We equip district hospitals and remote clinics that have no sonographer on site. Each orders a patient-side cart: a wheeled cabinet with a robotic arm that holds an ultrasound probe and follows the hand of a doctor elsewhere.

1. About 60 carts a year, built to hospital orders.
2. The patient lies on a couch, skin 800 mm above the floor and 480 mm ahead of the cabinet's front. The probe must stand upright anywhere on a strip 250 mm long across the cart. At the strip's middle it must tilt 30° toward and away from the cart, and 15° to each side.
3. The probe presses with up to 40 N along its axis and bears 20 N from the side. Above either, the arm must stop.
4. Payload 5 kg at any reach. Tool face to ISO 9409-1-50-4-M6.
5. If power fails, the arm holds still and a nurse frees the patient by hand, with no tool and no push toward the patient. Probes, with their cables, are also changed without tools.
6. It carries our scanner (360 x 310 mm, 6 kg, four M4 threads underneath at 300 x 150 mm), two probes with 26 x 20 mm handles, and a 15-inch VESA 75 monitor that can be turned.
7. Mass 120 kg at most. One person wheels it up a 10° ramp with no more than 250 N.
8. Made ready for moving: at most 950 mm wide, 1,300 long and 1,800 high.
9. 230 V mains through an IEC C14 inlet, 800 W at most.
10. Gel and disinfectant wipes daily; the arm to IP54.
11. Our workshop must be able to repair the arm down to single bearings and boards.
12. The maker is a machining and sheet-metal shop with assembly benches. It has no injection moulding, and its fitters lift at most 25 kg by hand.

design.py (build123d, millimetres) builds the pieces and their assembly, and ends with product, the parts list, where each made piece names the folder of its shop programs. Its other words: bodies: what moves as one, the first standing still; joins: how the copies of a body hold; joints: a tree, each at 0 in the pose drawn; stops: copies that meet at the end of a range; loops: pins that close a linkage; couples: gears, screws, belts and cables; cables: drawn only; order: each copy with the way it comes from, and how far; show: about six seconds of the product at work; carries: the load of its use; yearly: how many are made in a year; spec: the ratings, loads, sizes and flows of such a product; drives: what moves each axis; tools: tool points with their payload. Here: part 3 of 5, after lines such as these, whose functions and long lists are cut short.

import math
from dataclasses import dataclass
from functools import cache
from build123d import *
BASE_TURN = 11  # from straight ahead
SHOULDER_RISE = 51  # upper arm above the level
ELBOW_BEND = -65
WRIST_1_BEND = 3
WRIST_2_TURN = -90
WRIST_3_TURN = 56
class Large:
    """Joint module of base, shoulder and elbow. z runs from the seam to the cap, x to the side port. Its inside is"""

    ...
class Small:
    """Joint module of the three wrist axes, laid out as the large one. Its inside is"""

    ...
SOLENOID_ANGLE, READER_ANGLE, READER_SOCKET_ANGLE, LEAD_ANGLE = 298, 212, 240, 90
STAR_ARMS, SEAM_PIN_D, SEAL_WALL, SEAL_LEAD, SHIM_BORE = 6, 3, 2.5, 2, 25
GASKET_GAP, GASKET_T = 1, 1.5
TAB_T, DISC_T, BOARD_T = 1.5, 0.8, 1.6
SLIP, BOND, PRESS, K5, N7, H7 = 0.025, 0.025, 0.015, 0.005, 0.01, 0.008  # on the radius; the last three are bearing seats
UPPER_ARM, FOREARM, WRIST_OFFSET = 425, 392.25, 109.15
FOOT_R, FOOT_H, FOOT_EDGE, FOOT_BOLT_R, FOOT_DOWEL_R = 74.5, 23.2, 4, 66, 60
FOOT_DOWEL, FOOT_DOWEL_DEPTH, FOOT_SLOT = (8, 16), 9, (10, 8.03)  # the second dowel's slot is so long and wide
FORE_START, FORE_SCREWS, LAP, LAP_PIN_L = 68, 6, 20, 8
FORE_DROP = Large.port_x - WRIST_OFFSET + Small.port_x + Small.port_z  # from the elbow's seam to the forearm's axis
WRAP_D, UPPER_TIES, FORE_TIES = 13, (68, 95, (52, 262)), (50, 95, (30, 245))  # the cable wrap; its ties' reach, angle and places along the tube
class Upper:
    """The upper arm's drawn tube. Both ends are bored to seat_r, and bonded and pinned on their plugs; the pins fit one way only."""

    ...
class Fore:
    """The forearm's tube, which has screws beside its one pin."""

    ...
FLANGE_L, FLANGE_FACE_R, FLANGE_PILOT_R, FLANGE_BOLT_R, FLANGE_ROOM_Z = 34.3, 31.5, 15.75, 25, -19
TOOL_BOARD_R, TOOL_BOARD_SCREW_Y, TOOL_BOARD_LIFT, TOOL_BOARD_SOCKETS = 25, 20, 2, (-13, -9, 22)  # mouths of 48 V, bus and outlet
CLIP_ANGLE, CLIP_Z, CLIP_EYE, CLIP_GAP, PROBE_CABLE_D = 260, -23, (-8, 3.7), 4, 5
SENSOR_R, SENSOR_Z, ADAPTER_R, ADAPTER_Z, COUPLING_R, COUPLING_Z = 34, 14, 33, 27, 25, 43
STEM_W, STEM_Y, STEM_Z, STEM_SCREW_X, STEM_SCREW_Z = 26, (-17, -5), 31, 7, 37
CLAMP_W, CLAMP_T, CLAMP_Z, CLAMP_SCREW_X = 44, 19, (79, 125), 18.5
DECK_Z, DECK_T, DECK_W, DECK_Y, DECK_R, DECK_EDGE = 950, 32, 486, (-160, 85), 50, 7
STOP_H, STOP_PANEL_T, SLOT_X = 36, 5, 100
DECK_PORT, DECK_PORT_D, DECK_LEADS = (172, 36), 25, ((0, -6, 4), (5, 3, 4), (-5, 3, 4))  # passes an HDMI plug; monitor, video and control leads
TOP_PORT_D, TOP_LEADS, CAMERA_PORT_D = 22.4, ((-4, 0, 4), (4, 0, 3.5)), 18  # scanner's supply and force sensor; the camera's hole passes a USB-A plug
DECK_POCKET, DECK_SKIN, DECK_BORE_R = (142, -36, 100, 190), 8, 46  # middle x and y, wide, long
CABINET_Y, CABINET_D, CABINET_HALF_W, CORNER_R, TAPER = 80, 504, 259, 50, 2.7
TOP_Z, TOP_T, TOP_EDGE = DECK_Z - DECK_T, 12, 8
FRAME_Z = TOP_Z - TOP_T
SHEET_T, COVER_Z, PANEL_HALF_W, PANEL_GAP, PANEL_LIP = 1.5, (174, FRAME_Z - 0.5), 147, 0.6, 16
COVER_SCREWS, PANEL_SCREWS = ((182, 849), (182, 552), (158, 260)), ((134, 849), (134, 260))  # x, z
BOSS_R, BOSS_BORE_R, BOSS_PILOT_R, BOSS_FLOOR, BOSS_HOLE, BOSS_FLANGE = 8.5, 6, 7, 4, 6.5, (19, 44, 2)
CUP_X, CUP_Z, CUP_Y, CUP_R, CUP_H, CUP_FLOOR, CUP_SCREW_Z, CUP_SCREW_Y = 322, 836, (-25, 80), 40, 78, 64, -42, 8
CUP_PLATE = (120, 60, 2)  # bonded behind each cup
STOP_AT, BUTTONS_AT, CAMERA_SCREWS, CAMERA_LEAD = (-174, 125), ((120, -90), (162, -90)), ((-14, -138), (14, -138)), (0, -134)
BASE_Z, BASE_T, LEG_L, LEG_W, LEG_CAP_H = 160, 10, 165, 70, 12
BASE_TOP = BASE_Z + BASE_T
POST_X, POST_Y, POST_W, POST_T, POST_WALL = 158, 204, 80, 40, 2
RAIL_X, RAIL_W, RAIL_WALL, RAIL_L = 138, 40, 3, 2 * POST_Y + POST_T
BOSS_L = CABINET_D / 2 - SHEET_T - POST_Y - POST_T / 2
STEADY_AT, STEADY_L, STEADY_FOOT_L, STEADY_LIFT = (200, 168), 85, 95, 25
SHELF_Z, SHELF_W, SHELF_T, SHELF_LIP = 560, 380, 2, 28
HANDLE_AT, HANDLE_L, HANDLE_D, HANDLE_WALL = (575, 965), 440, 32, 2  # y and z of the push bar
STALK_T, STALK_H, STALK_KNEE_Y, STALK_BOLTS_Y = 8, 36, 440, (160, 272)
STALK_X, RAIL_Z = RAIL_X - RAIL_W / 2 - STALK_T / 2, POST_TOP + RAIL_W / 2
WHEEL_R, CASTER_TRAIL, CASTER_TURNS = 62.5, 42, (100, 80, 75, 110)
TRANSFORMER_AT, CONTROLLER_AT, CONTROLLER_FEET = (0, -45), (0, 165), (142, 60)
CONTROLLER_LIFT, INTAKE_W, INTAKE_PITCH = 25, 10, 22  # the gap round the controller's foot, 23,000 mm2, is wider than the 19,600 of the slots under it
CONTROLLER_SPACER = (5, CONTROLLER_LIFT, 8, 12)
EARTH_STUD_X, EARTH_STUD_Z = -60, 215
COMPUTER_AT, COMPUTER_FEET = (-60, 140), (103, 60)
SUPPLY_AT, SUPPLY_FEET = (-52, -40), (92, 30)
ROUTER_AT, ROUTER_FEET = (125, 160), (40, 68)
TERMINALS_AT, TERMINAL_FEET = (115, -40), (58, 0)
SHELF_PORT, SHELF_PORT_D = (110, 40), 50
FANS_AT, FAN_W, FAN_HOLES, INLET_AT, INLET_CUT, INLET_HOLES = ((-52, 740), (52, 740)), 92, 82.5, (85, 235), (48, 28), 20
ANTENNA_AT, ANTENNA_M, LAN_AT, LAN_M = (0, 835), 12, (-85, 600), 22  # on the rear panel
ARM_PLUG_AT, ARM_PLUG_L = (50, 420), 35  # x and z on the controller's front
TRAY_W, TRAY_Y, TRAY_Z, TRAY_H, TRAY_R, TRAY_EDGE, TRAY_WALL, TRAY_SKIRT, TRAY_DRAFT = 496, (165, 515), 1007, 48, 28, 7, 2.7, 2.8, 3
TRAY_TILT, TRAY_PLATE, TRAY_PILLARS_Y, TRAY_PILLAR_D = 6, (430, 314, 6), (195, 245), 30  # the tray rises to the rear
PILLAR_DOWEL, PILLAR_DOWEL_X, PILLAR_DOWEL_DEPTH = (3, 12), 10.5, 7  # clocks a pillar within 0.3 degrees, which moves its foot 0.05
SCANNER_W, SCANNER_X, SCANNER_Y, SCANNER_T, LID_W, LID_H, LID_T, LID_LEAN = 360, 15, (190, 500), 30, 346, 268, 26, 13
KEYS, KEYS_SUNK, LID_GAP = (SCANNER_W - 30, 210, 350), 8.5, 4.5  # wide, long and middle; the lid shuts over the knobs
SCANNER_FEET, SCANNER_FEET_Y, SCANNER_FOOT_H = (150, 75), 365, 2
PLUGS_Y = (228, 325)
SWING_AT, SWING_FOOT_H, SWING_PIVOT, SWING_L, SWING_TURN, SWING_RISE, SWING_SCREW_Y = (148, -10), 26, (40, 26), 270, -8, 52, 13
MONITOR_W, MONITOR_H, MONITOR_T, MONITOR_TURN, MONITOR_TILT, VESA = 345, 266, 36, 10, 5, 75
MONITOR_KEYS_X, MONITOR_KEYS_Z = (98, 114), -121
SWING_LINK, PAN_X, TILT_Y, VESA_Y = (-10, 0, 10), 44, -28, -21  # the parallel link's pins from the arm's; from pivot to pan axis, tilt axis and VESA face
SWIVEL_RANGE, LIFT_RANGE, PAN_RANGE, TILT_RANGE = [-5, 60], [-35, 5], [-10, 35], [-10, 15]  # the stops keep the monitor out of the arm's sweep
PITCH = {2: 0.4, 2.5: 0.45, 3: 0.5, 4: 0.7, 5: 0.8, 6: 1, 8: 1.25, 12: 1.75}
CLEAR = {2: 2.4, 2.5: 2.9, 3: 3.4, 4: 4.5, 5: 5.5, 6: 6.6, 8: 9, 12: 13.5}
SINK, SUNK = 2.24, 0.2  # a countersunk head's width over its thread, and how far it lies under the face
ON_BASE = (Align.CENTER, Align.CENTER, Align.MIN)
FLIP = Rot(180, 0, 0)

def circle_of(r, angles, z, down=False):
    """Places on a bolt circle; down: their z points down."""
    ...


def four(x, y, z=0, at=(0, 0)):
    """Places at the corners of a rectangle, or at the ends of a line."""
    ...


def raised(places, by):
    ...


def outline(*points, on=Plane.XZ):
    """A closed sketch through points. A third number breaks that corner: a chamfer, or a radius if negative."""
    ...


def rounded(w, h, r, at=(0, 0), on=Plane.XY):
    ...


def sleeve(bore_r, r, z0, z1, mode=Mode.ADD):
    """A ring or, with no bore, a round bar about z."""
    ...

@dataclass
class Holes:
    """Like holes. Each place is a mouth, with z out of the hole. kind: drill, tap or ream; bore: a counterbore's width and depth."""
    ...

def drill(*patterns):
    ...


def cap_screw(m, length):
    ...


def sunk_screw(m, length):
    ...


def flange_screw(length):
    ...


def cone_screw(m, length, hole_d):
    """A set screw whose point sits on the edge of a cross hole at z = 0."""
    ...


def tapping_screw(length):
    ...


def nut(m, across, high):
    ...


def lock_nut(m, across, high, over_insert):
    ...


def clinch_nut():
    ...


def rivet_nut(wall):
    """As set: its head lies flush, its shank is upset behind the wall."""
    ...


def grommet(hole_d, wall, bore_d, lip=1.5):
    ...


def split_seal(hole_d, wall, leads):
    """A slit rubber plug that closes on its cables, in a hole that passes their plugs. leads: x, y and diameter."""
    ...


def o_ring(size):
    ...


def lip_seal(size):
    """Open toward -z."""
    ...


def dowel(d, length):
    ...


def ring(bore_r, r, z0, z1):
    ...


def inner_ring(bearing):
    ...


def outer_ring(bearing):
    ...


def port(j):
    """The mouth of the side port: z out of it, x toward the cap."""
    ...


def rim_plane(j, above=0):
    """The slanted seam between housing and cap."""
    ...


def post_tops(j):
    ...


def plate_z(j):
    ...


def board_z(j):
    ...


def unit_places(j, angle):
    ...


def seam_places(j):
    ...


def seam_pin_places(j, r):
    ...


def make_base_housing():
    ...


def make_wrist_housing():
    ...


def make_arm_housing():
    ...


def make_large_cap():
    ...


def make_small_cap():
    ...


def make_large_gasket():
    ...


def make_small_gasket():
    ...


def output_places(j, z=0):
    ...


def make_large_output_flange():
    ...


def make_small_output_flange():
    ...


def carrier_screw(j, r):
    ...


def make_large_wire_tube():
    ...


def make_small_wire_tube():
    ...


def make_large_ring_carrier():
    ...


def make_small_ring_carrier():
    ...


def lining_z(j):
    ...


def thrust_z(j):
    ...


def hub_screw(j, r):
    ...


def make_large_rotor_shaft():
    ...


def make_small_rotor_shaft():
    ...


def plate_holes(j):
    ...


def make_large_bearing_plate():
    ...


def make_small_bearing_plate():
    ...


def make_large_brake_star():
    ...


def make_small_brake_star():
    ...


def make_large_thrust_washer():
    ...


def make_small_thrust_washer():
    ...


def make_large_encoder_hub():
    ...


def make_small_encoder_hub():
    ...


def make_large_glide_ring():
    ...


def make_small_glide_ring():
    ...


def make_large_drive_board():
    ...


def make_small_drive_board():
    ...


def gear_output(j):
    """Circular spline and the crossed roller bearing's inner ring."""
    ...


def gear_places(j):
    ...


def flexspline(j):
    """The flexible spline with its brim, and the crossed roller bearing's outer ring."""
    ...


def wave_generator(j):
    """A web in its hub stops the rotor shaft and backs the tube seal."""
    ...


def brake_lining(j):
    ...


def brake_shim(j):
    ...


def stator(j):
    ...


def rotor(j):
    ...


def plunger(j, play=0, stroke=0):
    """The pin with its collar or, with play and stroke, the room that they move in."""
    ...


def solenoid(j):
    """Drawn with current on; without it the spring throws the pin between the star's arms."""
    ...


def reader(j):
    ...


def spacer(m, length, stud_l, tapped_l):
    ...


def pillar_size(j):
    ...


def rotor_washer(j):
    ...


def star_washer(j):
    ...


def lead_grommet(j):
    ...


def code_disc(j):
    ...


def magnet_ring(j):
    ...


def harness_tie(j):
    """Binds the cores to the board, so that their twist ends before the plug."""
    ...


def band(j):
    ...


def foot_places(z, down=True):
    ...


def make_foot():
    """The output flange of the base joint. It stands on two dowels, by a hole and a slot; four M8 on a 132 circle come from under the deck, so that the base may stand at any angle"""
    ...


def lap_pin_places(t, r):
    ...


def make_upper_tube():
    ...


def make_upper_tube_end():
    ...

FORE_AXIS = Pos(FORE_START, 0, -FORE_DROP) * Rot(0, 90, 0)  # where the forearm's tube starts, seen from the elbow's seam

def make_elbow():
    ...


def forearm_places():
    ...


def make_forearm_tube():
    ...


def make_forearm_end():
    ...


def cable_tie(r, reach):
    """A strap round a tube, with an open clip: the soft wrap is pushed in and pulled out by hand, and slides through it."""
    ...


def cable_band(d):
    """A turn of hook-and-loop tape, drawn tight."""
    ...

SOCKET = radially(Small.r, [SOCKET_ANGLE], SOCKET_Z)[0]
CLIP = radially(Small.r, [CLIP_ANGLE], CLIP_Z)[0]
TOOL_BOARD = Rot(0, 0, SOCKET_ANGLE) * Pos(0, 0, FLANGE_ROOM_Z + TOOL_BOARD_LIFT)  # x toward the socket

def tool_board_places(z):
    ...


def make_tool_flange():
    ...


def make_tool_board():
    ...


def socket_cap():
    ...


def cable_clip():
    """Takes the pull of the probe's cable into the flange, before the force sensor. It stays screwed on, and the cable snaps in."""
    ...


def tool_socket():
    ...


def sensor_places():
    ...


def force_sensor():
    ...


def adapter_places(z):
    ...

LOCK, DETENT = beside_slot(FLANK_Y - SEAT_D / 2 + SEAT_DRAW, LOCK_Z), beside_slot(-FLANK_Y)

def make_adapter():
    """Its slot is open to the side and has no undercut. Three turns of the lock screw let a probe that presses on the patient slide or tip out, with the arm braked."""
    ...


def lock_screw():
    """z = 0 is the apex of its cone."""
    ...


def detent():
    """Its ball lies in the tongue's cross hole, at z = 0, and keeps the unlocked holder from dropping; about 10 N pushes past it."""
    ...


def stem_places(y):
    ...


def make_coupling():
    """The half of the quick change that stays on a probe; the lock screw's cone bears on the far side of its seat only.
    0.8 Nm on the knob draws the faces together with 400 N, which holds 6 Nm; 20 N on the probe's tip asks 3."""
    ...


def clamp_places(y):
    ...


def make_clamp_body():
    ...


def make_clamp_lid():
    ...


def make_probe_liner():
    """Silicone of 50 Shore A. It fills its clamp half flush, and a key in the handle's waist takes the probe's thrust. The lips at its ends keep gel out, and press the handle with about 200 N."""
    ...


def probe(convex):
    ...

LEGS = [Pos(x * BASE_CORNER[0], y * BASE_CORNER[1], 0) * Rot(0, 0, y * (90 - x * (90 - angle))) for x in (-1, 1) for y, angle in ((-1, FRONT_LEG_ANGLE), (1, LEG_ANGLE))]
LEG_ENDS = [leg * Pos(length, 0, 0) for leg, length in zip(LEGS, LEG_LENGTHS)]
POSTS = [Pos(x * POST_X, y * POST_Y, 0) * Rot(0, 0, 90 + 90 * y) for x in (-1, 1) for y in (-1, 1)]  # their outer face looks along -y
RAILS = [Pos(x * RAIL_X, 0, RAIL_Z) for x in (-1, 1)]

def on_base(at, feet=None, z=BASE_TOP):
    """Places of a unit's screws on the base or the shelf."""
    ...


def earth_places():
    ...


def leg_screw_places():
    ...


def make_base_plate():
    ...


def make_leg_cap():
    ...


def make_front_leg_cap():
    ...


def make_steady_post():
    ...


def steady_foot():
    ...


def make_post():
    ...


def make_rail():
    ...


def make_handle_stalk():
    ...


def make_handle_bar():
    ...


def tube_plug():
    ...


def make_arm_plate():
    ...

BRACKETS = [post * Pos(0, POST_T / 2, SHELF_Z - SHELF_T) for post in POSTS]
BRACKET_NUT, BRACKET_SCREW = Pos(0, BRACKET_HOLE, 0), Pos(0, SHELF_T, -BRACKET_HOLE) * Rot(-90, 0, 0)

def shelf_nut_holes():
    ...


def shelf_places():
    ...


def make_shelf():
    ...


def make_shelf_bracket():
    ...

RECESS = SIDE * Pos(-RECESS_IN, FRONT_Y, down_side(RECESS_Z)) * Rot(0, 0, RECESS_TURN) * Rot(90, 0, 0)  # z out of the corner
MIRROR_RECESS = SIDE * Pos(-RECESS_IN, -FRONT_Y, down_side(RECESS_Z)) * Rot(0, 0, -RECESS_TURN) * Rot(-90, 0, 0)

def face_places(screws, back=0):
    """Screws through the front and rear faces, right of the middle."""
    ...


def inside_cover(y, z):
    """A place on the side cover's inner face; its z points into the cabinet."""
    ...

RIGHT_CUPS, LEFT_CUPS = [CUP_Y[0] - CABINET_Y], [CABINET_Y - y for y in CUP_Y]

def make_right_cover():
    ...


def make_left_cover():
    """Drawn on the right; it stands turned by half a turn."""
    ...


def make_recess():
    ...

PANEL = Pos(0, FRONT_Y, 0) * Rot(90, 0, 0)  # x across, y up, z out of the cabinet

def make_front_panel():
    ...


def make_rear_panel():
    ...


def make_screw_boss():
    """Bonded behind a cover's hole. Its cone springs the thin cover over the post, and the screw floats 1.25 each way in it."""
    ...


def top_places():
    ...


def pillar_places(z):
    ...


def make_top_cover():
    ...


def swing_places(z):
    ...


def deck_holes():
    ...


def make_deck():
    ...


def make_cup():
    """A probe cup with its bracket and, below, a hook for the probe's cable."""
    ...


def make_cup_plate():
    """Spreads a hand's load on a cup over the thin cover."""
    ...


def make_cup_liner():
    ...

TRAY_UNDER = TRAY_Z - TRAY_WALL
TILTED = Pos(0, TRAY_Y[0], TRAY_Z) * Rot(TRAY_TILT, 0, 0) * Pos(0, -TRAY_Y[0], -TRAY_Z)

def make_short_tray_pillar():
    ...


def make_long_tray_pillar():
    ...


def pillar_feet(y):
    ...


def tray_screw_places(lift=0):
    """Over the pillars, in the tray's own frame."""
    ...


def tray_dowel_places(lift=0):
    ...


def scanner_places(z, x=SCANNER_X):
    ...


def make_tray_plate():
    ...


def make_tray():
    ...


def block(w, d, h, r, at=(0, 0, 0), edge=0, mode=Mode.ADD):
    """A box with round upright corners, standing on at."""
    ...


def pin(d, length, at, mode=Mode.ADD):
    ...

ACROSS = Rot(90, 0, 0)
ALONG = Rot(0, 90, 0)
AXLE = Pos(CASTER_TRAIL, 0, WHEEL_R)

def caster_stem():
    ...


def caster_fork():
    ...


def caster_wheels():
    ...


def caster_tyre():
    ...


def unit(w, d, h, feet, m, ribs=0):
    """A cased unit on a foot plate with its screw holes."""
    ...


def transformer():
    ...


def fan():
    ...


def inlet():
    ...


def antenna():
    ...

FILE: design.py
def lan_socket():
    with BuildPart() as piece:
        revolve(outline((0, -28), (LAN_M / 2, -28), (LAN_M / 2, 0), (14, 0), (14, 3, 1), (0, 3)), Axis.Z)
        block(12, 9, 14, 0.5, (0, 0, -11), mode=Mode.SUBTRACT)
    return piece.part


def arm_plug():
    with BuildPart() as piece:
        revolve(outline((0, 0), (11, 0), (11, 14, 1), (9, 14), (9, 26), (6, ARM_PLUG_L), (0, ARM_PLUG_L)), Axis.Z)
    return piece.part


def earth_stud():
    """Its wide flange is the lug's bare seat."""
    with BuildPart() as piece:
        revolve(outline((0, 0), (7, 0), (7, 0.8), (2.5, 0.8), (2.5, 10, 0.5), (0, 10)), Axis.Z)
    return piece.part


def stop_switch():
    with BuildPart() as piece:
        revolve(outline((0, -48), (11, -48), (11, 0), (15, 0), (15, 22, 2), (8, 22), (8, STOP_H), (0, STOP_H)), Axis.Z)
    return piece.part


def stop_knob():
    with BuildPart() as piece:
        revolve(outline((0, STOP_H), (20, STOP_H, -1), (20, STOP_H + 12, -4), (0, STOP_H + 14)), Axis.Z)
    return piece.part


def push_button():
    with BuildPart() as piece:
        revolve(outline((0, -21), (9.5, -21), (9.5, 0), (11, 0), (11, 2.5, 1), (7.5, 2.5), (7.5, 1.5), (7, 1.5), (7, 3), (0, 3)), Axis.Z)
    return piece.part


def camera():
    front = DECK_Y[0] - 0.5
    with BuildPart() as piece:
        extrude(rounded(84, 24, 11, (4, DECK_Z - 8), Plane.XZ.offset(-front)), 14)
        lens = revolve(outline((0, 0), (17, 0), (17, 24, -2), (11, 24), (8, 20), (0, 21)), Axis.Z, mode=Mode.PRIVATE)
        add(Pos(-6, front, DECK_Z - 12) * ACROSS * lens)
        block(40, 46, 3, 5, (0, DECK_Y[0] + 17, DECK_Z))
        drill(Holes([Pos(x, y, DECK_Z + 3) for x, y in CAMERA_SCREWS], CLEAR[3], 3))
    return piece.part


LID_HINGE = Pos(0, SCANNER_Y[0] + LID_T / 2 + 1, TRAY_Z + SCANNER_T + LID_T / 2 + LID_GAP)


def scanner_base():
    top, middle = TRAY_Z + SCANNER_T, sum(SCANNER_Y) / 2
    with BuildPart() as piece:
        block(SCANNER_W, SCANNER_Y[1] - SCANNER_Y[0], SCANNER_T - SCANNER_FOOT_H, 12, (0, middle, TRAY_Z + SCANNER_FOOT_H), 2)
        with Locations(*scanner_places(TRAY_Z, 0)):
            Cylinder(9, SCANNER_FOOT_H, align=ON_BASE)
        block(*KEYS[:2], KEYS_SUNK, 8, (0, KEYS[2], top - KEYS_SUNK), mode=Mode.SUBTRACT)
        with Locations(*[LID_HINGE * Pos(side * 110, 0, -7) for side in (-1, 1)]):
            Box(40, 9, 24)
        pin(8, 280, LID_HINGE * ALONG)
        drill(Holes([p * FLIP for p in scanner_places(TRAY_Z, 0)], 4, 10))
    return piece.part


def scanner_keys():
    top = TRAY_Z + SCANNER_T - KEYS_SUNK
    with BuildPart() as piece:
        block(*KEYS[:2], 1.5, 8, (0, KEYS[2], top))
        with Locations((0, 285, top + 1.5)), GridLocations(23, 21, 13, 3):
            Box(19, 17, 2.5, align=ON_BASE)
        with Locations((0, 390, top + 1.5)):
            Cylinder(22, 8, align=ON_BASE)
            with GridLocations(90, 70, 4, 2):
                Cylinder(13, 11, align=ON_BASE)
    return piece.part


def scanner_handle():
    with BuildPart() as piece:
        block(SCANNER_W - 16, 28, 16, 10, (0, SCANNER_Y[1] - 20, TRAY_Z + SCANNER_T), 7)
    return piece.part


SCREEN_GAP = 1.2
LID_PANEL = (LID_W - 24, LID_H - 40, 4, (0, LID_H / 2 - LID_T / 2))


def scanner_lid():
    with BuildPart() as piece:
        extrude(rounded(LID_W, LID_H, 12, (0, LID_H / 2 - LID_T / 2), Plane.XZ), LID_T / 2, both=True)
        fillet(piece.faces().filter_by(Axis.Y).edges(), 5)
        for side in (-1, 1):
            extrude(rounded(*LID_PANEL, Plane.XZ.offset(side * LID_T / 2)), -side, mode=Mode.SUBTRACT)
        with Locations(*[(side * 110, 2, -8) for side in (-1, 1)]):
            Box(40.1, LID_T, 30, mode=Mode.SUBTRACT)
        pin(8.05, 280.1, ALONG, Mode.SUBTRACT)
    return piece.part


def lid_panel(side):
    w, h, *rest = LID_PANEL
    gap = SCREEN_GAP if side < 0 else 0
    with BuildPart() as piece:
        extrude(rounded(w - 2 * gap, h - 2 * gap, *rest, Plane.XZ.offset(side * LID_T / 2)), -side)
    return piece.part


def probe_plug():
    with BuildPart() as piece:
        block(62, 84, 26, 12, (-31, 0, 0), 6)
        pin(14, 40, Pos(-76, 0, 13) * ALONG)
        block(24, 12, 4, 5, (-28, 0, 26))
    return piece.part


SWING_PIN = Pos(SWING_PIVOT[0], 0, SWING_FOOT_H + SWING_PIVOT[1])
SWING_THREADS = [Pos(-SWING_AT[0], -SWING_AT[1], 0) * place * FLIP for place in swing_places(0)]
PAN = Pos(PAN_X, 0, 0) * Rot(0, 0, MONITOR_TURN)  # from the arm's upper pivot
TILT = PAN * Pos(0, TILT_Y, 0) * Rot(MONITOR_TILT, 0, 0)
MONITOR = TILT * Pos(0, VESA_Y, 0)  # the VESA face; the screen looks along -y
SWIVEL_STOP, LIFT_STOP = Pos(0, 0, SWING_FOOT_H) * Rot(0, 0, 180), ACROSS * Pos(0, 0, 9)  # faces with a stop peg, z along their joint
PAN_STOP, TILT_STOP = Pos(0, 0, 13) * Rot(0, 0, 180), ALONG * Pos(0, 0, 9)
PEG_R, PEG_D = 8.5, 3


def stop_peg(face):
    pin(PEG_D, 5, face * Pos(PEG_R, 0, 0))


def stop_track(face, travel):
    """The arc in which a peg runs; its ends are the joint's stops."""
    with BuildSketch(Plane(face)) as track:
        with BuildLine(mode=Mode.PRIVATE):
            arc = CenterArc((0, 0), PEG_R, -travel[1], travel[1] - travel[0])
        SlotArc(arc, PEG_D + 0.1)
    extrude(track.sketch, 3, mode=Mode.SUBTRACT)


def swing_foot():
    with BuildPart() as piece:
        extrude(rounded(44, 44, 8), SWING_FOOT_H, taper=10)
        sleeve(0, 6, SWING_FOOT_H, SWING_FOOT_H + 18)
        sleeve(0, 9, SWING_FOOT_H + 18, SWING_FOOT_H + 23)
        drill(Holes(SWING_THREADS, 6, 12))
        stop_peg(SWIVEL_STOP)
    return piece.part


def swing_knuckle():
    start = SWING_FOOT_H + 0.05
    with BuildPart() as piece:
        block(35, 35, 30, 9, (0, 0, start), 5)
        extrude(outline((5, start + 8), (SWING_PIVOT[0] + 12, start + 14, -10), (SWING_PIVOT[0] + 12, start + 40, -10), (12, start + 40, -6)), 9, both=True)
        with Locations(SWING_PIN):
            Box(32, 5.1, 32, mode=Mode.SUBTRACT)
        pin(10, 34, SWING_PIN * ACROSS)
        pin(4, 10, SWING_PIN * Pos(SWING_LINK) * ACROSS)
        stop_peg(SWING_PIN * LIFT_STOP)
        stop_track(Rot(0, 0, -SWING_TURN) * SWIVEL_STOP, SWIVEL_RANGE)
        sleeve(0, 6.05, SWING_FOOT_H, SWING_FOOT_H + 18, Mode.SUBTRACT)
        sleeve(0, 9.05, SWING_FOOT_H + 17.95, SWING_FOOT_H + 23.05, Mode.SUBTRACT)
    return piece.part


def swing_arm():
    with BuildPart() as piece:
        extrude(outline((-21, -23, -20), (70, -27), (76, -33), (SWING_L + 20, -24, -19), (SWING_L + 20, 22, -19), (-21, 21, -20)), 22, both=True)
        fillet(piece.faces().filter_by(Axis.Y).edges(), 3)
        for x in (0, SWING_L):
            pin(72, 18.1, Pos(x, 0, 0) * ACROSS, Mode.SUBTRACT)
            pin(10.05, 34.1, Pos(x, 0, 0) * ACROSS, Mode.SUBTRACT)
        with Locations((SWING_L / 2, 0, 13.5)):
            Box(SWING_L, 6, 11, mode=Mode.SUBTRACT)
        stop_track(Rot(0, SWING_RISE, 0) * LIFT_STOP, LIFT_RANGE)
    return piece.part


def swing_link():
    """Keeps the head level."""
    with BuildPart() as piece:
        with BuildSketch(Plane.XZ), Locations((SWING_L / 2, 0)):
            SlotCenterToCenter(SWING_L, 8)
            with GridLocations(SWING_L, 0, 2, 1):
                Circle(2 + SLIP, mode=Mode.SUBTRACT)
        extrude(amount=2.5, both=True)
    return piece.part


def vesa_places(y):
    return [Pos(x, y, z) * Rot(-90, 0, 0) for x in (-VESA / 2, VESA / 2) for z in (-VESA / 2, VESA / 2)]


def swing_head():
    with BuildPart() as piece:
        extrude(outline((-15, -13, -12), (PAN_X + 9, -13), (PAN_X + 9, 13), (20, 13), (-15, 16, -5)), 9, both=True)
        Box(36, 5.1, 36, mode=Mode.SUBTRACT)
        pin(10, 34, ACROSS)
        pin(4, 10, Pos(SWING_LINK) * ACROSS)
        pin(10, 36, PAN)
        stop_peg(PAN * PAN_STOP)
    return piece.part


def swing_yoke():
    with BuildPart() as piece:
        Cylinder(12, 36)
        Box(18, 8 - TILT_Y, 36, align=(Align.CENTER, Align.MAX, Align.CENTER))
        Box(30, 30, 26.1, mode=Mode.SUBTRACT)
        Cylinder(5 + SLIP, 36, mode=Mode.SUBTRACT)
        stop_track(PAN_STOP, PAN_RANGE)
        pin(8, 30, Pos(0, TILT_Y, 0) * ALONG)
        stop_peg(Pos(0, TILT_Y, 0) * Rot(MONITOR_TILT, 0, 0) * TILT_STOP)
    return piece.part

def swing_plate():
    with BuildPart() as piece:
        extrude(outline((VESA_Y, -13), (9, -13, -6), (9, 13, -6), (VESA_Y, 13), on=Plane.YZ), 15, both=True)
        Box(18.1, -2 * VESA_Y, 26, mode=Mode.SUBTRACT)
        extrude(rounded(VESA + 16, VESA + 16, 8, on=Plane.XZ.offset(-VESA_Y)), -3)
        pin(8.05, 30, ALONG, Mode.SUBTRACT)
        stop_track(TILT_STOP, TILT_RANGE)
        drill(Holes(vesa_places(VESA_Y + 3), CLEAR[4], 3))
    return piece.part


SCREEN = (304, 228, 1, (0, 7))


def monitor():
    with BuildPart() as piece:
        extrude(rounded(MONITOR_W, MONITOR_H, 6, on=Plane.XZ.offset(14)), MONITOR_T - 14)
        extrude(rounded(MONITOR_W - 30, MONITOR_H - 30, 24, on=Plane.XZ.offset(14)), -14, taper=40)
        extrude(rounded(*SCREEN, Plane.XZ.offset(MONITOR_T)), -3, mode=Mode.SUBTRACT)
        for x in MONITOR_KEYS_X:
            pin(6, 2, Pos(x, -MONITOR_T, MONITOR_KEYS_Z) * ACROSS)
        drill(Holes(vesa_places(0), 4, 10))
    return piece.part


def monitor_screen():
    w, h, *rest = SCREEN
    with BuildPart() as piece:
        extrude(rounded(w - 2 * SCREEN_GAP, h - 2 * SCREEN_GAP, *rest, Plane.XZ.offset(MONITOR_T - 3)), 1.5)
    return piece.part


# ---------------------------------------------------------------- where everything stands

def turn(degrees):
    return Rot(0, 0, degrees)


CART = turn(90)
CABINET = CART * Pos(0, CABINET_Y, 0)

# Each joint has a housing and an output, which share an origin at the seam
OUT_1 = CART * Pos(0, 0, DECK_Z + FOOT_H)
JOINT_1 = OUT_1 * turn(180 + BASE_TURN)
OUT_2 = JOINT_1 * port(Large)
JOINT_2 = OUT_2 * turn(SHOULDER_RISE - 90)
UPPER = JOINT_2 * port(Large)
JOINT_3 = JOINT_2 * Pos(UPPER_ARM, 0, 0) * turn(180)
OUT_3 = JOINT_2 * Pos(UPPER_ARM, 0, 0) * turn(ELBOW_BEND)
FORE = OUT_3 * FORE_AXIS
JOINT_4 = OUT_3 * Pos(FOREARM, 0, Small.port_z - FORE_DROP) * Rot(0, 180, 0)
FORE_END = JOINT_4 * port(Small)
OUT_4 = JOINT_4 * turn(-WRIST_1_BEND)
JOINT_5 = OUT_4 * port(Small).inverse()
OUT_5 = JOINT_5 * turn(WRIST_2_TURN)
JOINT_6 = OUT_5 * port(Small).inverse()
OUT_6 = JOINT_6 * turn(WRIST_3_TURN)
TOOL = OUT_6 * Pos(0, 0, -FLANGE_L) * FLIP
JOINTS, OUTS = [JOINT_1, JOINT_2, JOINT_3, JOINT_4, JOINT_5, JOINT_6], [OUT_1, OUT_2, OUT_3, OUT_4, OUT_5, OUT_6]
LARGE, SMALL, LARGE_OUT, SMALL_OUT = JOINTS[:3], JOINTS[3:], OUTS[:3], OUTS[3:]
UPPER_ENDS, UPPER_TUBE = [UPPER, JOINT_3 * port(Large)], UPPER * Pos(0, 0, Upper.collar)
LARGE_SEAMS, SMALL_SEAMS = LARGE_OUT[1:] + UPPER_ENDS, [FORE_END] + SMALL_OUT

CUPS = [CART * Pos(CUP_X, CUP_Y[0], CUP_Z)] + [CART * Pos(-CUP_X, y, CUP_Z) * turn(180) for y in CUP_Y]
PARKED = CUPS[1] * Pos(0, 0, -CUP_FLOOR - ADAPTER_Z) * turn(-110)
TOOLS = [TOOL, PARKED]
RIGHT, LEFT = CABINET, CABINET * turn(180)
FRONT, REAR = RIGHT * PANEL, LEFT * PANEL
COVER_BOSSES = [side * p for side in (RIGHT, LEFT) for p in face_places(COVER_SCREWS)]
PANEL_BOSSES = [face * Pos(side * x, z, 0) for face in (FRONT, REAR) for x, z in PANEL_SCREWS for side in (-1, 1)]
CASTERS = [Pos((CABINET * end).position) * CART * turn(angle) for end, angle in zip(LEG_ENDS, CASTER_TURNS)]
STEADIES = [CABINET * p for p in four(*STEADY_AT)]
FANS = [REAR * Pos(x, z, -SHEET_T - 25) for x, z in FANS_AT]
INLET = FRONT * Pos(*INLET_AT, 0)
EARTHS = [CABINET * place for place in earth_places()]
EARTH_STUDS = [side * inside_cover(0, EARTH_STUD_Z) for side in (RIGHT, LEFT)] + [face * Pos(EARTH_STUD_X, EARTH_STUD_Z, -SHEET_T) * FLIP for face in (FRONT, REAR)]
CUP_PLATES = [side * inside_cover(y, CUP_Z + CUP_SCREW_Z) for side, ys in ((RIGHT, RIGHT_CUPS), (LEFT, LEFT_CUPS)) for y in ys]
BRACKET_SCREWS = [CABINET * bracket * BRACKET_SCREW for bracket in BRACKETS]
POST_NUTS = raised(COVER_BOSSES + PANEL_BOSSES, -SHEET_T - BOSS_L) + raised(BRACKET_SCREWS, -SHELF_T)
ANTENNA, LAN = REAR * Pos(*ANTENNA_AT, 0), REAR * Pos(*LAN_AT, 0)
ARM_PLUG = CART * Pos(ARM_PLUG_AT[0], CONTROLLER_AT[1] - 85, ARM_PLUG_AT[1]) * ACROSS
HANDLE = CART * Pos(0, *HANDLE_AT) * ALONG
STALKS = [CART * Plane.YZ.offset(side * STALK_X - STALK_T / 2).location for side in (-1, 1)]
HANDLE_BOLTS = [CART * Pos(side * (RAIL_X + RAIL_W / 2), y, RAIL_Z) * Rot(0, side * 90, 0) for side in (-1, 1) for y in STALK_BOLTS_Y]
TRAY = CART * TILTED
ON_TRAY = TRAY * Pos(SCANNER_X, 0, 0)
LID = ON_TRAY * LID_HINGE * Rot(LID_LEAN, 0, 0)
PLUGS = [ON_TRAY * Pos(-SCANNER_W / 2, y, TRAY_Z + SCANNER_FOOT_H + 1) for y in PLUGS_Y]
UPPER_STRAPS = [UPPER * Pos(0, 0, z) * turn(UPPER_TIES[1]) for z in UPPER_TIES[2]]
FORE_STRAPS = [FORE * Pos(0, 0, z) * turn(FORE_TIES[1]) for z in FORE_TIES[2]]
SWING = CART * Pos(*SWING_AT, DECK_Z)
KNUCKLE = SWING * turn(SWING_TURN)
SWING_ARM = KNUCKLE * SWING_PIN * Rot(0, -SWING_RISE, 0)
SWING_HEAD = SWING_ARM * Pos(SWING_L, 0, 0) * Rot(0, SWING_RISE, 0)
PARALLEL = KNUCKLE * SWING_PIN * Pos(SWING_LINK) * Rot(0, -SWING_RISE, 0)


def within(frames, places, lift=0):
    """Each of the places, in each of the frames."""
    return [frame * place * Pos(0, 0, lift) for frame in frames for place in places]


def put(piece, places):
    return [place * piece for place in places]


def at_z(frames, *heights):
    return within(frames, [Pos(0, 0, z) for z in heights])


def at_angle(j, frames, angle):
    return within(frames, [turn(angle)], plate_z(j))


def unit_screw_places(j):
    return unit_places(j, SOLENOID_ANGLE) + unit_places(j, READER_ANGLE)


def on(body, frame, *points):
    """Stations of a cable on one body."""
    return [(body, (frame * Pos(*p)).position) for p in points]


def tangents(points):
    """The ways in which a hanging cable passes its stations."""
    spots = [at for _, at in points]
    return [(at - before).normalized() + (after - at).normalized() if at not in (before, after) else after - before for at, before, after in zip(spots, spots[:1] + spots, spots[1:] + spots[-1:])]


def round_cable(points, *stations):
    return [Location(Plane(points[k][1], z_dir=tangents(points)[k])) for k in stations]


# The wrap is slit along its length, and holds the cables of the force sensor and of whichever probe is on the arm. It is slack at base, shoulder and elbow.
# To change probes, its four bands are opened and the cable is pulled out sideways through slit and clips, with no tool
WRAP = [*on("cart", CART, (-322, 140, 970), (-305, 55, 926), (-215, -42, 964)), *on("turret", CART, (-160, -56, 972)), *on("upper arm", JOINT_2, (22, -70, 84), (67, -72, 72)),
        *[s for tie in UPPER_STRAPS for s in on("upper arm", tie, (UPPER_TIES[0], 0, -12), (UPPER_TIES[0], 0, 12))], *on("upper arm", JOINT_2, (398, -70, 85), (410, -70, 85), (482, -42, 50), (492, 7, 15)),
        *on("upper arm", OUT_3, (31, 62, -45)), *[s for tie in FORE_STRAPS for s in on("forearm", tie, (FORE_TIES[0], 0, -12), (FORE_TIES[0], 0, 12))], *on("forearm", OUT_3, (396, 52, -50))]
PARKED_DROP = on("cart", CART, *[(-334, -56, z + lift) for z in (700, 630, 540) for lift in (12, 0)], (-330, -60, 480))  # the spare probe's cable, straight through its bands under the cup

if __name__ == "__main__":
    assembly = Compound(children=[
        CABINET * make_base_plate(),  # Base plate-1
        *put(make_post(), within([CABINET], POSTS)),  # Post
        *put(make_rail(), within([CABINET], RAILS)),  # Rail
        CART * make_arm_plate(),  # Arm plate-1
        *put(rivet_nut(POST_WALL), POST_NUTS),  # Post nut
        *put(rivet_nut(RAIL_WALL), within([CART], top_places(), -TOP_T)),  # Rail nut
        *put(make_handle_stalk(), STALKS),  # Handle stalk
        HANDLE * make_handle_bar(),  # Handle bar-1
        *put(tube_plug(), at_z([HANDLE, HANDLE * FLIP], HANDLE_L / 2)),  # Handle plug
        *put(cap_screw(8, 50), HANDLE_BOLTS),  # Handle bolt
        *put(make_leg_cap(), within([CABINET], LEGS[1::2])),  # Leg cap
        *put(make_front_leg_cap(), within([CABINET], LEGS[::2])),  # Front leg cap
        *put(tapping_screw(19), within([CABINET], leg_screw_places())),  # Leg cap screw
        *put(caster_stem(), CASTERS),  # Caster stem
        *put(caster_fork(), CASTERS),  # Caster fork
        *put(caster_wheels(), within(CASTERS, [AXLE * ACROSS])),  # Caster wheels
        *put(caster_tyre(), within(CASTERS, [AXLE * ACROSS, AXLE * ACROSS * FLIP])),  # Caster tyre
        *put(make_steady_post(), at_z(STEADIES, BASE_Z)),  # Steady post
        *put(cap_screw(12, 25), at_z(STEADIES, BASE_TOP)),  # Steady bolt
        *put(steady_foot(), at_z(STEADIES, STEADY_LIFT)),  # Steady foot
        *put(nut(12, 18, 6), at_z(STEADIES, BASE_Z - STEADY_L - 6)),  # Steady nut
        CART * Pos(*TRANSFORMER_AT, BASE_TOP) * transformer(),  # Transformer-1
        CART * Pos(*TRANSFORMER_AT, BASE_TOP + 78) * cap_screw(8, 90),  # Transformer bolt-1
        *put(spacer(*CONTROLLER_SPACER), within([CABINET], on_base(CONTROLLER_AT, CONTROLLER_FEET))),  # Controller spacer
        CART * Pos(*CONTROLLER_AT, BASE_TOP + CONTROLLER_LIFT) * unit(262, 170, 290, CONTROLLER_FEET, 5, 12),  # Arm controller-1
        *put(cap_screw(5, 12), within([CABINET], on_base(CONTROLLER_AT, CONTROLLER_FEET), CONTROLLER_LIFT + 2)),  # Controller screw
        ARM_PLUG * arm_plug(),  # Arm plug-1
        *put(earth_stud(), EARTH_STUDS),  # Skin stud
        *put(earth_stud(), EARTHS),  # Earth stud
        *put(ring(2.65, 6, 0, 1), raised(EARTH_STUDS + EARTHS, 0.8)),  # Earth lug
        *put(lock_nut(5, 8, 4.7, 6.2), raised(EARTH_STUDS + EARTHS, 1.8)),  # Earth nut
        *put(make_shelf_bracket(), within([CABINET], BRACKETS)),  # Shelf bracket
        *put(clinch_nut(), within([CABINET], [bracket * BRACKET_NUT * FLIP for bracket in BRACKETS], SHELF_T)),  # Bracket nut
        *put(flange_screw(12), BRACKET_SCREWS),  # Bracket screw
        CABINET * make_shelf(),  # Shelf-1
        *put(clinch_nut(), within([CABINET], [p * FLIP for p in shelf_nut_holes().places], SHELF_T)),  # Shelf nut
        CART * Pos(*SHELF_PORT, SHELF_Z) * grommet(SHELF_PORT_D, SHELF_T, 45),  # Shelf grommet-1
        *put(flange_screw(8), within([CABINET], shelf_places())),  # Shelf screw
        CART * Pos(*COMPUTER_AT, SHELF_Z) * unit(190, 170, 70, COMPUTER_FEET, 4, 14),  # Computer-1
        CART * Pos(*SUPPLY_AT, SHELF_Z) * unit(168, 97, 40, SUPPLY_FEET, 4),  # Supply-1
        CART * Pos(*ROUTER_AT, SHELF_Z) * unit(96, 120, 36, ROUTER_FEET, 4),  # Network terminal-1
        CART * Pos(*TERMINALS_AT, SHELF_Z) * unit(100, 45, 50, TERMINAL_FEET, 4),  # Terminal rail-1
        *put(cap_screw(4, 6), within([CABINET], shelf_nut_holes().places, 2)),  # Unit screw
        CART * make_top_cover(),  # Top cover-1
        CART * Pos(0, TRAY_PILLARS_Y[1], TOP_Z) * split_seal(TOP_PORT_D, TOP_T, TOP_LEADS),  # Top grommet-1
        *put(sunk_screw(4, 25), within([CART], raised(top_places(), -SUNK))),  # Top screw
        CART * Pos(*STOP_AT, TOP_Z) * stop_switch(),  # Stop switch-1
        CART * Pos(*STOP_AT, TOP_Z) * stop_knob(),  # Stop knob-1
        CART * Pos(*STOP_AT, TOP_Z - STOP_PANEL_T) * ring(11, 14.5, -5, 0),  # Stop nut-1
        CART * make_deck(),  # Deck-1
        *put(cap_screw(8, 35), within([CART], raised(deck_holes()[0].places, -9))),  # Deck bolt
        *put(push_button(), within([CART], [Pos(x, y, DECK_Z) for x, y in BUTTONS_AT])),  # Push button
        CART * Pos(*DECK_PORT, DECK_Z) * split_seal(DECK_PORT_D, DECK_SKIN, DECK_LEADS),  # Deck grommet-1
        CART * camera(),  # Camera-1
        *put(cap_screw(3, 10), within([CART], [Pos(x, y, DECK_Z + 3) for x, y in CAMERA_SCREWS])),  # Camera screw
        RIGHT * make_right_cover(),  # Right cover-1
        LEFT * make_left_cover(),  # Left cover-1
        FRONT * make_front_panel(),  # Front panel-1
        REAR * make_rear_panel(),  # Rear panel-1
        *put(make_recess(), [RIGHT, LEFT * MIRROR_RECESS * RECESS.inverse()]),  # Recess
        *put(make_screw_boss(), COVER_BOSSES + PANEL_BOSSES),  # Screw boss
        *put(flange_screw(16), raised(COVER_BOSSES + PANEL_BOSSES, BOSS_FLOOR - BOSS_L - SHEET_T)),  # Cover screw
        *put(fan(), FANS),  # Fan
        *put(cap_screw(4, 35), within(FANS, four(FAN_HOLES / 2, FAN_HOLES / 2, 25 + SHEET_T))),  # Fan screw
        *put(lock_nut(4, 7, 3.2, 5), within(FANS, [p * FLIP for p in four(FAN_HOLES / 2, FAN_HOLES / 2)])),  # Fan nut
        ANTENNA * antenna(),  # Antenna-1
        ANTENNA * Pos(0, 0, -SHEET_T) * FLIP * nut(ANTENNA_M, 17, 4),  # Antenna nut-1
        LAN * lan_socket(),  # LAN socket-1
        LAN * Pos(0, 0, -SHEET_T) * ring(LAN_M / 2, 14.5, -5, 0),  # LAN nut-1
        INLET * inlet(),  # Mains inlet-1
        *put(cap_screw(3, 10), [INLET * Pos(0, side * INLET_HOLES, 3) for side in (-1, 1)]),  # Inlet screw
        *put(lock_nut(3, 5.5, 2.4, 4), [INLET * Pos(0, side * INLET_HOLES, -SHEET_T) * FLIP for side in (-1, 1)]),  # Inlet nut
        *put(make_cup(), CUPS),  # Cup
        *put(make_cup_liner(), CUPS),  # Cup liner
        *put(make_cup_plate(), CUP_PLATES),  # Cup plate
        *put(tapping_screw(16), within(CUP_PLATES, [Pos(0, side * CUP_SCREW_Y, CUP_PLATE[2]) for side in (-1, 1)])),  # Cup screw
        *put(make_short_tray_pillar(), within([CART], pillar_feet(TRAY_PILLARS_Y[0]))),  # Short tray pillar
        *put(make_long_tray_pillar(), within([CART], pillar_feet(TRAY_PILLARS_Y[1]))),  # Long tray pillar
        *put(cap_screw(6, 20), within([CART], [p * FLIP for p in pillar_places(FRAME_Z - RAIL_WALL)])),  # Pillar bolt
        *put(dowel(*PILLAR_DOWEL), within([TRAY], tray_dowel_places(-TRAY_PLATE[2] - PILLAR_DOWEL_DEPTH))),  # Pillar dowel
        TRAY * make_tray_plate(),  # Tray plate-1
        *put(sunk_screw(6, 16), within([TRAY], tray_screw_places(-SUNK))),  # Tray screw
        TRAY * make_tray(),  # Tray-1
        TRAY * Pos(0, TRAY_PILLARS_Y[1], TRAY_Z) * grommet(22, TRAY_WALL + TRAY_PLATE[2], 18),  # Tray grommet-1
        ON_TRAY * scanner_base(),  # Scanner base-1
        ON_TRAY * scanner_keys(),  # Scanner keys-1
        ON_TRAY * scanner_handle(),  # Scanner handle-1
        LID * scanner_lid(),  # Scanner lid-1
        LID * lid_panel(1),  # Scanner lid back-1
        LID * lid_panel(-1),  # Scanner screen-1
        *put(cap_screw(4, 16), within([TRAY], [p * FLIP for p in scanner_places(TRAY_UNDER - TRAY_PLATE[2])])),  # Scanner screw
        *put(probe_plug(), PLUGS),  # Probe plug
        SWING * swing_foot(),  # Swing foot-1
        *put(cap_screw(6, 16), within([CART], [p * FLIP for p in swing_places(DECK_Z - DECK_SKIN)])),  # Swing screw
        KNUCKLE * swing_knuckle(),  # Swing knuckle-1
        SWING_ARM * swing_arm(),  # Swing arm-1
        SWING_HEAD * swing_head(),  # Swing head-1
        PARALLEL * swing_link(),  # Swing link-1
        SWING_HEAD * PAN * swing_yoke(),  # Swing yoke-1
        SWING_HEAD * TILT * swing_plate(),  # Swing plate-1
        SWING_HEAD * MONITOR * monitor(),  # Monitor-1
        SWING_HEAD * MONITOR * monitor_screen(),  # Monitor screen-1
        *put(cap_screw(4, 10), within([SWING_HEAD * MONITOR], vesa_places(3))),  # Monitor screw

        OUT_1 * make_foot(),  # Foot-1
        *put(cap_screw(8, 45), within([CART], foot_places(TOP_Z))),  # Foot bolt
        *put(dowel(*FOOT_DOWEL), within([CART], circle_of(FOOT_DOWEL_R, (0, 180), DECK_Z - FOOT_DOWEL[1] / 2))),  # Foot dowel
        *put(cap_screw(4, 20), within([OUT_1], output_places(Large, -8))),  # Foot gear screw
        JOINT_1 * make_base_housing(),  # Base housing-1
        *put(make_arm_housing(), LARGE[1:]),  # Arm housing
        *put(make_wrist_housing(), SMALL),  # Wrist housing
        UPPER_TUBE * make_upper_tube(),  # Upper tube-1
        *put(make_upper_tube_end(), UPPER_ENDS),  # Upper tube end
        *put(dowel(Upper.pin_d, LAP_PIN_L), within([UPPER_TUBE], lap_pin_places(Upper, Upper.r - LAP_PIN_L))),  # Upper tube pin
        OUT_3 * make_elbow(),  # Elbow-1
        FORE * make_forearm_tube(),  # Forearm tube-1
        FORE_END * make_forearm_end(),  # Forearm end-1
        *put(sunk_screw(3, 10), within([FORE], forearm_places(), -SUNK)),  # Forearm screw
        *put(dowel(Fore.pin_d, LAP_PIN_L), within([FORE], lap_pin_places(Fore, Fore.r - LAP_PIN_L))),  # Forearm pin
        *put(cable_tie(Upper.r, UPPER_TIES[0]), UPPER_STRAPS),  # Upper arm tie
        *put(cable_tie(Fore.r, FORE_TIES[0]), FORE_STRAPS),  # Forearm tie
        *put(cable_band(WRAP_D), round_cable(WRAP, 7, 11, 16, 19)),  # Wrap band
        *put(cable_band(PROBE_CABLE_D), round_cable(PARKED_DROP, 1, 3, 5)),  # Cable band

        *put(flexspline(Large), LARGE),  # Large flexspline
        *put(gear_output(Large), LARGE_OUT),  # Large gear output
        *put(wave_generator(Large), LARGE),  # Large wave generator
        *put(cap_screw(Large.gear_m, Large.gear_l), within(LARGE, gear_places(Large))),  # Large gear screw
        *put(make_large_output_flange(), LARGE_OUT[1:]),  # Large output flange
        *put(cap_screw(Large.gear_m, Large.out_l), within(LARGE_OUT[1:], output_places(Large))),  # Large output screw
        *put(sunk_screw(Large.seam_m, Large.seam_l), within(LARGE_SEAMS, seam_places(Large), -SUNK)),  # Large seam screw
        *put(dowel(SEAM_PIN_D, Large.seam_pin_l), within(LARGE_SEAMS, seam_pin_places(Large, Large.spigot_bore_r))),  # Large seam pin
        *put(band(Large), LARGE_SEAMS),  # Large band
        *put(make_large_glide_ring(), LARGE_OUT),  # Large glide ring
        *put(o_ring(Large.seam_ring), at_z(LARGE_OUT, Large.web_t + 0.5)),  # Large seam O-ring
        *put(o_ring(Large.face_ring), at_z(LARGE_OUT, Large.web_t + 3 / 8 * Large.face_ring[1])),  # Large face O-ring
        *put(o_ring(Large.brim_ring), at_z(LARGE, Large.gear_z - 3 / 8 * Large.brim_ring[1])),  # Large brim O-ring
        *put(lip_seal(Large.shaft_seal), at_z(LARGE, Large.seal_z)),  # Large shaft seal
        *put(lip_seal(Large.tube_seal), at_z(LARGE, Large.web_t + 2)),  # Large tube seal
        *put(make_large_wire_tube(), LARGE),  # Large wire tube
        *put(stator(Large), LARGE),  # Large stator
        *put(rotor(Large), LARGE),  # Large rotor
        *put(make_large_rotor_shaft(), LARGE),  # Large rotor shaft
        *put(inner_ring(Large.bearing), within(LARGE, [Pos(0, 0, Large.front_z), Pos(0, 0, Large.rear_z)])),  # Large bearing inner
        *put(outer_ring(Large.bearing), within(LARGE, [Pos(0, 0, Large.front_z), Pos(0, 0, Large.rear_z)])),  # Large bearing outer
        *put(rotor_washer(Large), LARGE),  # Large rotor washer
        *put(make_large_bearing_plate(), LARGE),  # Large bearing plate
        *put(cap_screw(Large.plate_m, Large.plate_l), within(LARGE, plate_holes(Large)[0].places)),  # Large plate screw
        *put(lead_grommet(Large), within(LARGE, plate_holes(Large)[1].places)),  # Large lead grommet
        *put(make_large_brake_star(), within(LARGE, [turn(SOLENOID_ANGLE + 180 / STAR_ARMS)], Large.star_z)),  # Large brake star
        *put(brake_lining(Large), at_z(LARGE, *lining_z(Large))),  # Large brake lining
        *put(make_large_thrust_washer(), at_z(LARGE, *thrust_z(Large))),  # Large thrust washer
        *put(star_washer(Large), LARGE),  # Large star washer
        *put(brake_shim(Large), LARGE),  # Large brake shim
        *put(solenoid(Large), at_angle(Large, LARGE, SOLENOID_ANGLE)),  # Large solenoid
        *put(plunger(Large), at_angle(Large, LARGE, SOLENOID_ANGLE)),  # Large brake pin
        *put(reader(Large), at_angle(Large, LARGE, READER_ANGLE)),  # Large encoder head
        *put(cap_screw(Large.unit_m, Large.unit_l), within(LARGE, unit_screw_places(Large), TAB_T)),  # Large tab screw
        *put(make_large_encoder_hub(), LARGE),  # Large encoder hub
        *put(cone_screw(Large.set_m, Large.set_l, Large.set_hole), within(LARGE, hub_screw(Large, Large.star_seat_r - H7))),  # Large hub screw
        *put(code_disc(Large), LARGE),  # Large code disc
        *put(inner_ring(Large.tube_bearing), at_z(LARGE, Large.tube_bearing_z)),  # Large tube bearing inner
        *put(outer_ring(Large.tube_bearing), at_z(LARGE, Large.tube_bearing_z)),  # Large tube bearing outer
        *put(magnet_ring(Large), LARGE_OUT),  # Large magnet ring
        *put(make_large_ring_carrier(), LARGE),  # Large ring carrier
        *put(cone_screw(Large.set_m, Large.set_l, Large.set_hole), within(LARGE, carrier_screw(Large, Large.tube_bearing[0] / 2 - K5))),  # Large carrier screw
        *put(spacer(*pillar_size(Large)), within(LARGE, plate_holes(Large)[2].places)),  # Large pillar
        *put(make_large_drive_board(), at_z(LARGE, board_z(Large))),  # Large drive board
        *put(cap_screw(Large.pillar_m, 6), within(LARGE, plate_holes(Large)[2].places, Large.pillar_l + BOARD_T)),  # Large board screw
        *put(harness_tie(Large), within(LARGE, [Pos(x, 0, board_z(Large)) for x in Large.tie_x])),  # Large harness tie
        *put(make_large_gasket(), within(LARGE, [rim_plane(Large, (GASKET_GAP - GASKET_T) / 2).location])),  # Large gasket
        *put(make_large_cap(), LARGE),  # Large cap
        *put(cap_screw(Large.cap_m, Large.cap_l), within(LARGE, post_tops(Large), Large.well_floor)),  # Large cap screw

        *put(flexspline(Small), SMALL),  # Small flexspline
        *put(gear_output(Small), SMALL_OUT),  # Small gear output
        *put(wave_generator(Small), SMALL),  # Small wave generator
        *put(cap_screw(Small.gear_m, Small.gear_l), within(SMALL, gear_places(Small))),  # Small gear screw
        *put(make_small_output_flange(), SMALL_OUT),  # Small output flange
        *put(cap_screw(Small.gear_m, Small.out_l), within(SMALL_OUT, output_places(Small))),  # Small output screw
        *put(sunk_screw(Small.seam_m, Small.seam_l), within(SMALL_SEAMS, seam_places(Small), -SUNK)),  # Small seam screw
        *put(dowel(SEAM_PIN_D, Small.seam_pin_l), within(SMALL_SEAMS, seam_pin_places(Small, Small.spigot_bore_r))),  # Small seam pin
        *put(band(Small), SMALL_SEAMS),  # Small band
        *put(make_small_glide_ring(), SMALL_OUT),  # Small glide ring
        *put(o_ring(Small.seam_ring), at_z(SMALL_OUT, Small.web_t + 0.5)),  # Small seam O-ring
        *put(o_ring(Small.face_ring), at_z(SMALL_OUT, Small.web_t + 3 / 8 * Small.face_ring[1])),  # Small face O-ring
        *put(o_ring(Small.brim_ring), at_z(SMALL, Small.gear_z - 3 / 8 * Small.brim_ring[1])),  # Small brim O-ring
        *put(lip_seal(Small.shaft_seal), at_z(SMALL, Small.seal_z)),  # Small shaft seal
        *put(lip_seal(Small.tube_seal), at_z(SMALL, Small.web_t + 2)),  # Small tube seal
        *put(make_small_wire_tube(), SMALL),  # Small wire tube

        *put(stator(Small), SMALL),  # Small stator
        *put(rotor(Small), SMALL),  # Small rotor
        *put(make_small_rotor_shaft(), SMALL),  # Small rotor shaft
        *put(inner_ring(Small.bearing), within(SMALL, [Pos(0, 0, Small.front_z), Pos(0, 0, Small.rear_z)])),  # Small bearing inner
        *put(outer_ring(Small.bearing), within(SMALL, [Pos(0, 0, Small.front_z), Pos(0, 0, Small.rear_z)])),  # Small bearing outer
        *put(rotor_washer(Small), SMALL),  # Small rotor washer
        *put(make_small_bearing_plate(), SMALL),  # Small bearing plate
        *put(cap_screw(Small.plate_m, Small.plate_l), within(SMALL, plate_holes(Small)[0].places)),  # Small plate screw
        *put(lead_grommet(Small), within(SMALL, plate_holes(Small)[1].places)),  # Small lead grommet
        *put(make_small_brake_star(), within(SMALL, [turn(SOLENOID_ANGLE + 180 / STAR_ARMS)], Small.star_z)),  # Small brake star
        *put(brake_lining(Small), at_z(SMALL, *lining_z(Small))),  # Small brake lining
        *put(make_small_thrust_washer(), at_z(SMALL, *thrust_z(Small))),  # Small thrust washer
        *put(star_washer(Small), SMALL),  # Small star washer
        *put(solenoid(Small), at_angle(Small, SMALL, SOLENOID_ANGLE)),  # Small solenoid
        *put(plunger(Small), at_angle(Small, SMALL, SOLENOID_ANGLE)),  # Small brake pin
        *put(reader(Small), at_angle(Small, SMALL, READER_ANGLE)),  # Small encoder head
        *put(cap_screw(Small.unit_m, Small.unit_l), within(SMALL, unit_screw_places(Small), TAB_T)),  # Small tab screw
        *put(make_small_encoder_hub(), SMALL),  # Small encoder hub
        *put(cone_screw(Small.set_m, Small.set_l, Small.set_hole), within(SMALL, hub_screw(Small, Small.star_seat_r - H7))),  # Small hub screw
        *put(code_disc(Small), SMALL),  # Small code disc
        *put(inner_ring(Small.tube_bearing), at_z(SMALL, Small.tube_bearing_z)),  # Small tube bearing inner
        *put(outer_ring(Small.tube_bearing), at_z(SMALL, Small.tube_bearing_z)),  # Small tube bearing outer
        *put(magnet_ring(Small), SMALL_OUT),  # Small magnet ring
        *put(make_small_ring_carrier(), SMALL),  # Small ring carrier
        *put(cone_screw(Small.set_m, Small.set_l, Small.set_hole), within(SMALL, carrier_screw(Small, Small.tube_bearing[0] / 2 - K5))),  # Small carrier screw
        *put(spacer(*pillar_size(Small)), within(SMALL, plate_holes(Small)[2].places)),  # Small pillar
        *put(make_small_drive_board(), at_z(SMALL, board_z(Small))),  # Small drive board
        *put(cap_screw(Small.pillar_m, 6), within(SMALL, plate_holes(Small)[2].places, Small.pillar_l + BOARD_T)),  # Small board screw
        *put(harness_tie(Small), within(SMALL, [Pos(x, 0, board_z(Small)) for x in Small.tie_x])),  # Small harness tie
        *put(make_small_gasket(), within(SMALL, [rim_plane(Small, (GASKET_GAP - GASKET_T) / 2).location])),  # Small gasket
        *put(make_small_cap(), SMALL),  # Small cap
        *put(cap_screw(Small.cap_m, Small.cap_l), within(SMALL, post_tops(Small), Small.well_floor)),  # Small cap screw

        OUT_6 * make_tool_flange(),  # Tool flange-1
        OUT_6 * SOCKET * tool_socket(),  # Tool socket-1
        OUT_6 * SOCKET * socket_cap(),  # Socket cap-1
        OUT_6 * TOOL_BOARD * make_tool_board(),  # Tool board-1
        *put(ring(1.35, 2.5, -TOOL_BOARD_LIFT, 0), within([OUT_6], tool_board_places(0))),  # Tool board spacer
        *put(cap_screw(2.5, 8), within([OUT_6], tool_board_places(BOARD_T))),  # Tool board screw
        OUT_6 * CLIP * cable_clip(),  # Cable clip-1
        OUT_6 * CLIP * Pos(0, 0, 1.5) * cap_screw(3, 8),  # Clip screw-1
        OUT_6 * Pos(0, FLANGE_BOLT_R, -FLANGE_L - 4) * dowel(6, 10),  # Flange dowel-1
        TOOL * force_sensor(),  # Force sensor-1
        TOOL * ring(SENSOR_R - 1.5, SENSOR_R + 0.5, 7, SENSOR_Z - 0.5),  # Sensor seal-1
        *put(cap_screw(6, 16), within([TOOL], sensor_places())),  # Sensor screw
        TOOL * make_adapter(),  # Adapter-1
        *put(cap_screw(4, 12), within([TOOL], adapter_places(ADAPTER_Z - 7))),  # Adapter screw
        TOOL * LOCK * lock_screw(),  # Lock screw-1
        TOOL * DETENT * detent(),  # Ball plunger-1
        *put(make_coupling(), TOOLS),  # Coupling
        *put(cap_screw(3, 20), within(TOOLS, stem_places(STEM_Y[0]))),  # Stem screw
        *put(make_clamp_body(), TOOLS),  # Clamp body
        *put(make_clamp_lid(), within(TOOLS, [turn(180)])),  # Clamp lid
        *put(make_probe_liner(), within(TOOLS, [turn(0), turn(180)])),  # Probe liner
        *put(cap_screw(2.5, 20), within(TOOLS, clamp_places(CLAMP_T - 5))),  # Clamp screw
        TOOL * probe(False),  # Linear probe-1
        PARKED * probe(True),  # Convex probe-1
    ])


# ---------------------------------------------------------------- product

def point(frame, *xyz):
    return [round(v, 3) for v in (frame * Pos(*xyz or (0, 0, 0))).position]


def way(frame, x=0, y=0, z=1):
    return [round(v, 6) for v in ((frame * Pos(x, y, z)).position - frame.position).normalized()]


def some(name, count, batch=0):
    """The names of that many copies; batch counts on in steps of count."""
    return [f"{name}-{batch * count + k + 1}" for k in range(count)]


def made(name, material, finish, **words):
    return {name: {"folder": name.lower().replace(" ", "_"), "material": material, "finish": finish, **words}}


def bought(name, what, finish, material, grams, threads=(), **words):
    return {name: {"bought": what, "finish": finish, "material": material, "grams": grams, **({"threads": list(threads)} if threads else {}), **words}}


def tapped(places, d, depth, pitch=0):
    return [{"male": False, "d": d, "pitch": pitch or PITCH[d], "from": point(p), "to": point(p, 0, 0, -depth)} for p in places]


def stud(d, z0, z1, pitch=0):
    return [{"male": True, "d": d, "pitch": pitch or PITCH[d], "from": [0, 0, z0], "to": [0, 0, z1]}]


def spacer_threads(m, length, stud_l, tapped_l):
    return stud(m, 0, -stud_l) + tapped([Pos(0, 0, length)], m, tapped_l)


ALU, CASTING, STEEL, SHEET, SHAFT_STEEL = "aluminium 6061-T6", "aluminium A356", "mild steel S235", "aluminium 5052-H32", "case-hardening steel 16MnCr5"
WHITE, HOUSING_GREY, CAP_GREY, DECK_GREY, BRIGHT = "#eef0f4 paint", "#686b74 paint", "#4d515c paint", "#383b46 paint", "aluminium"
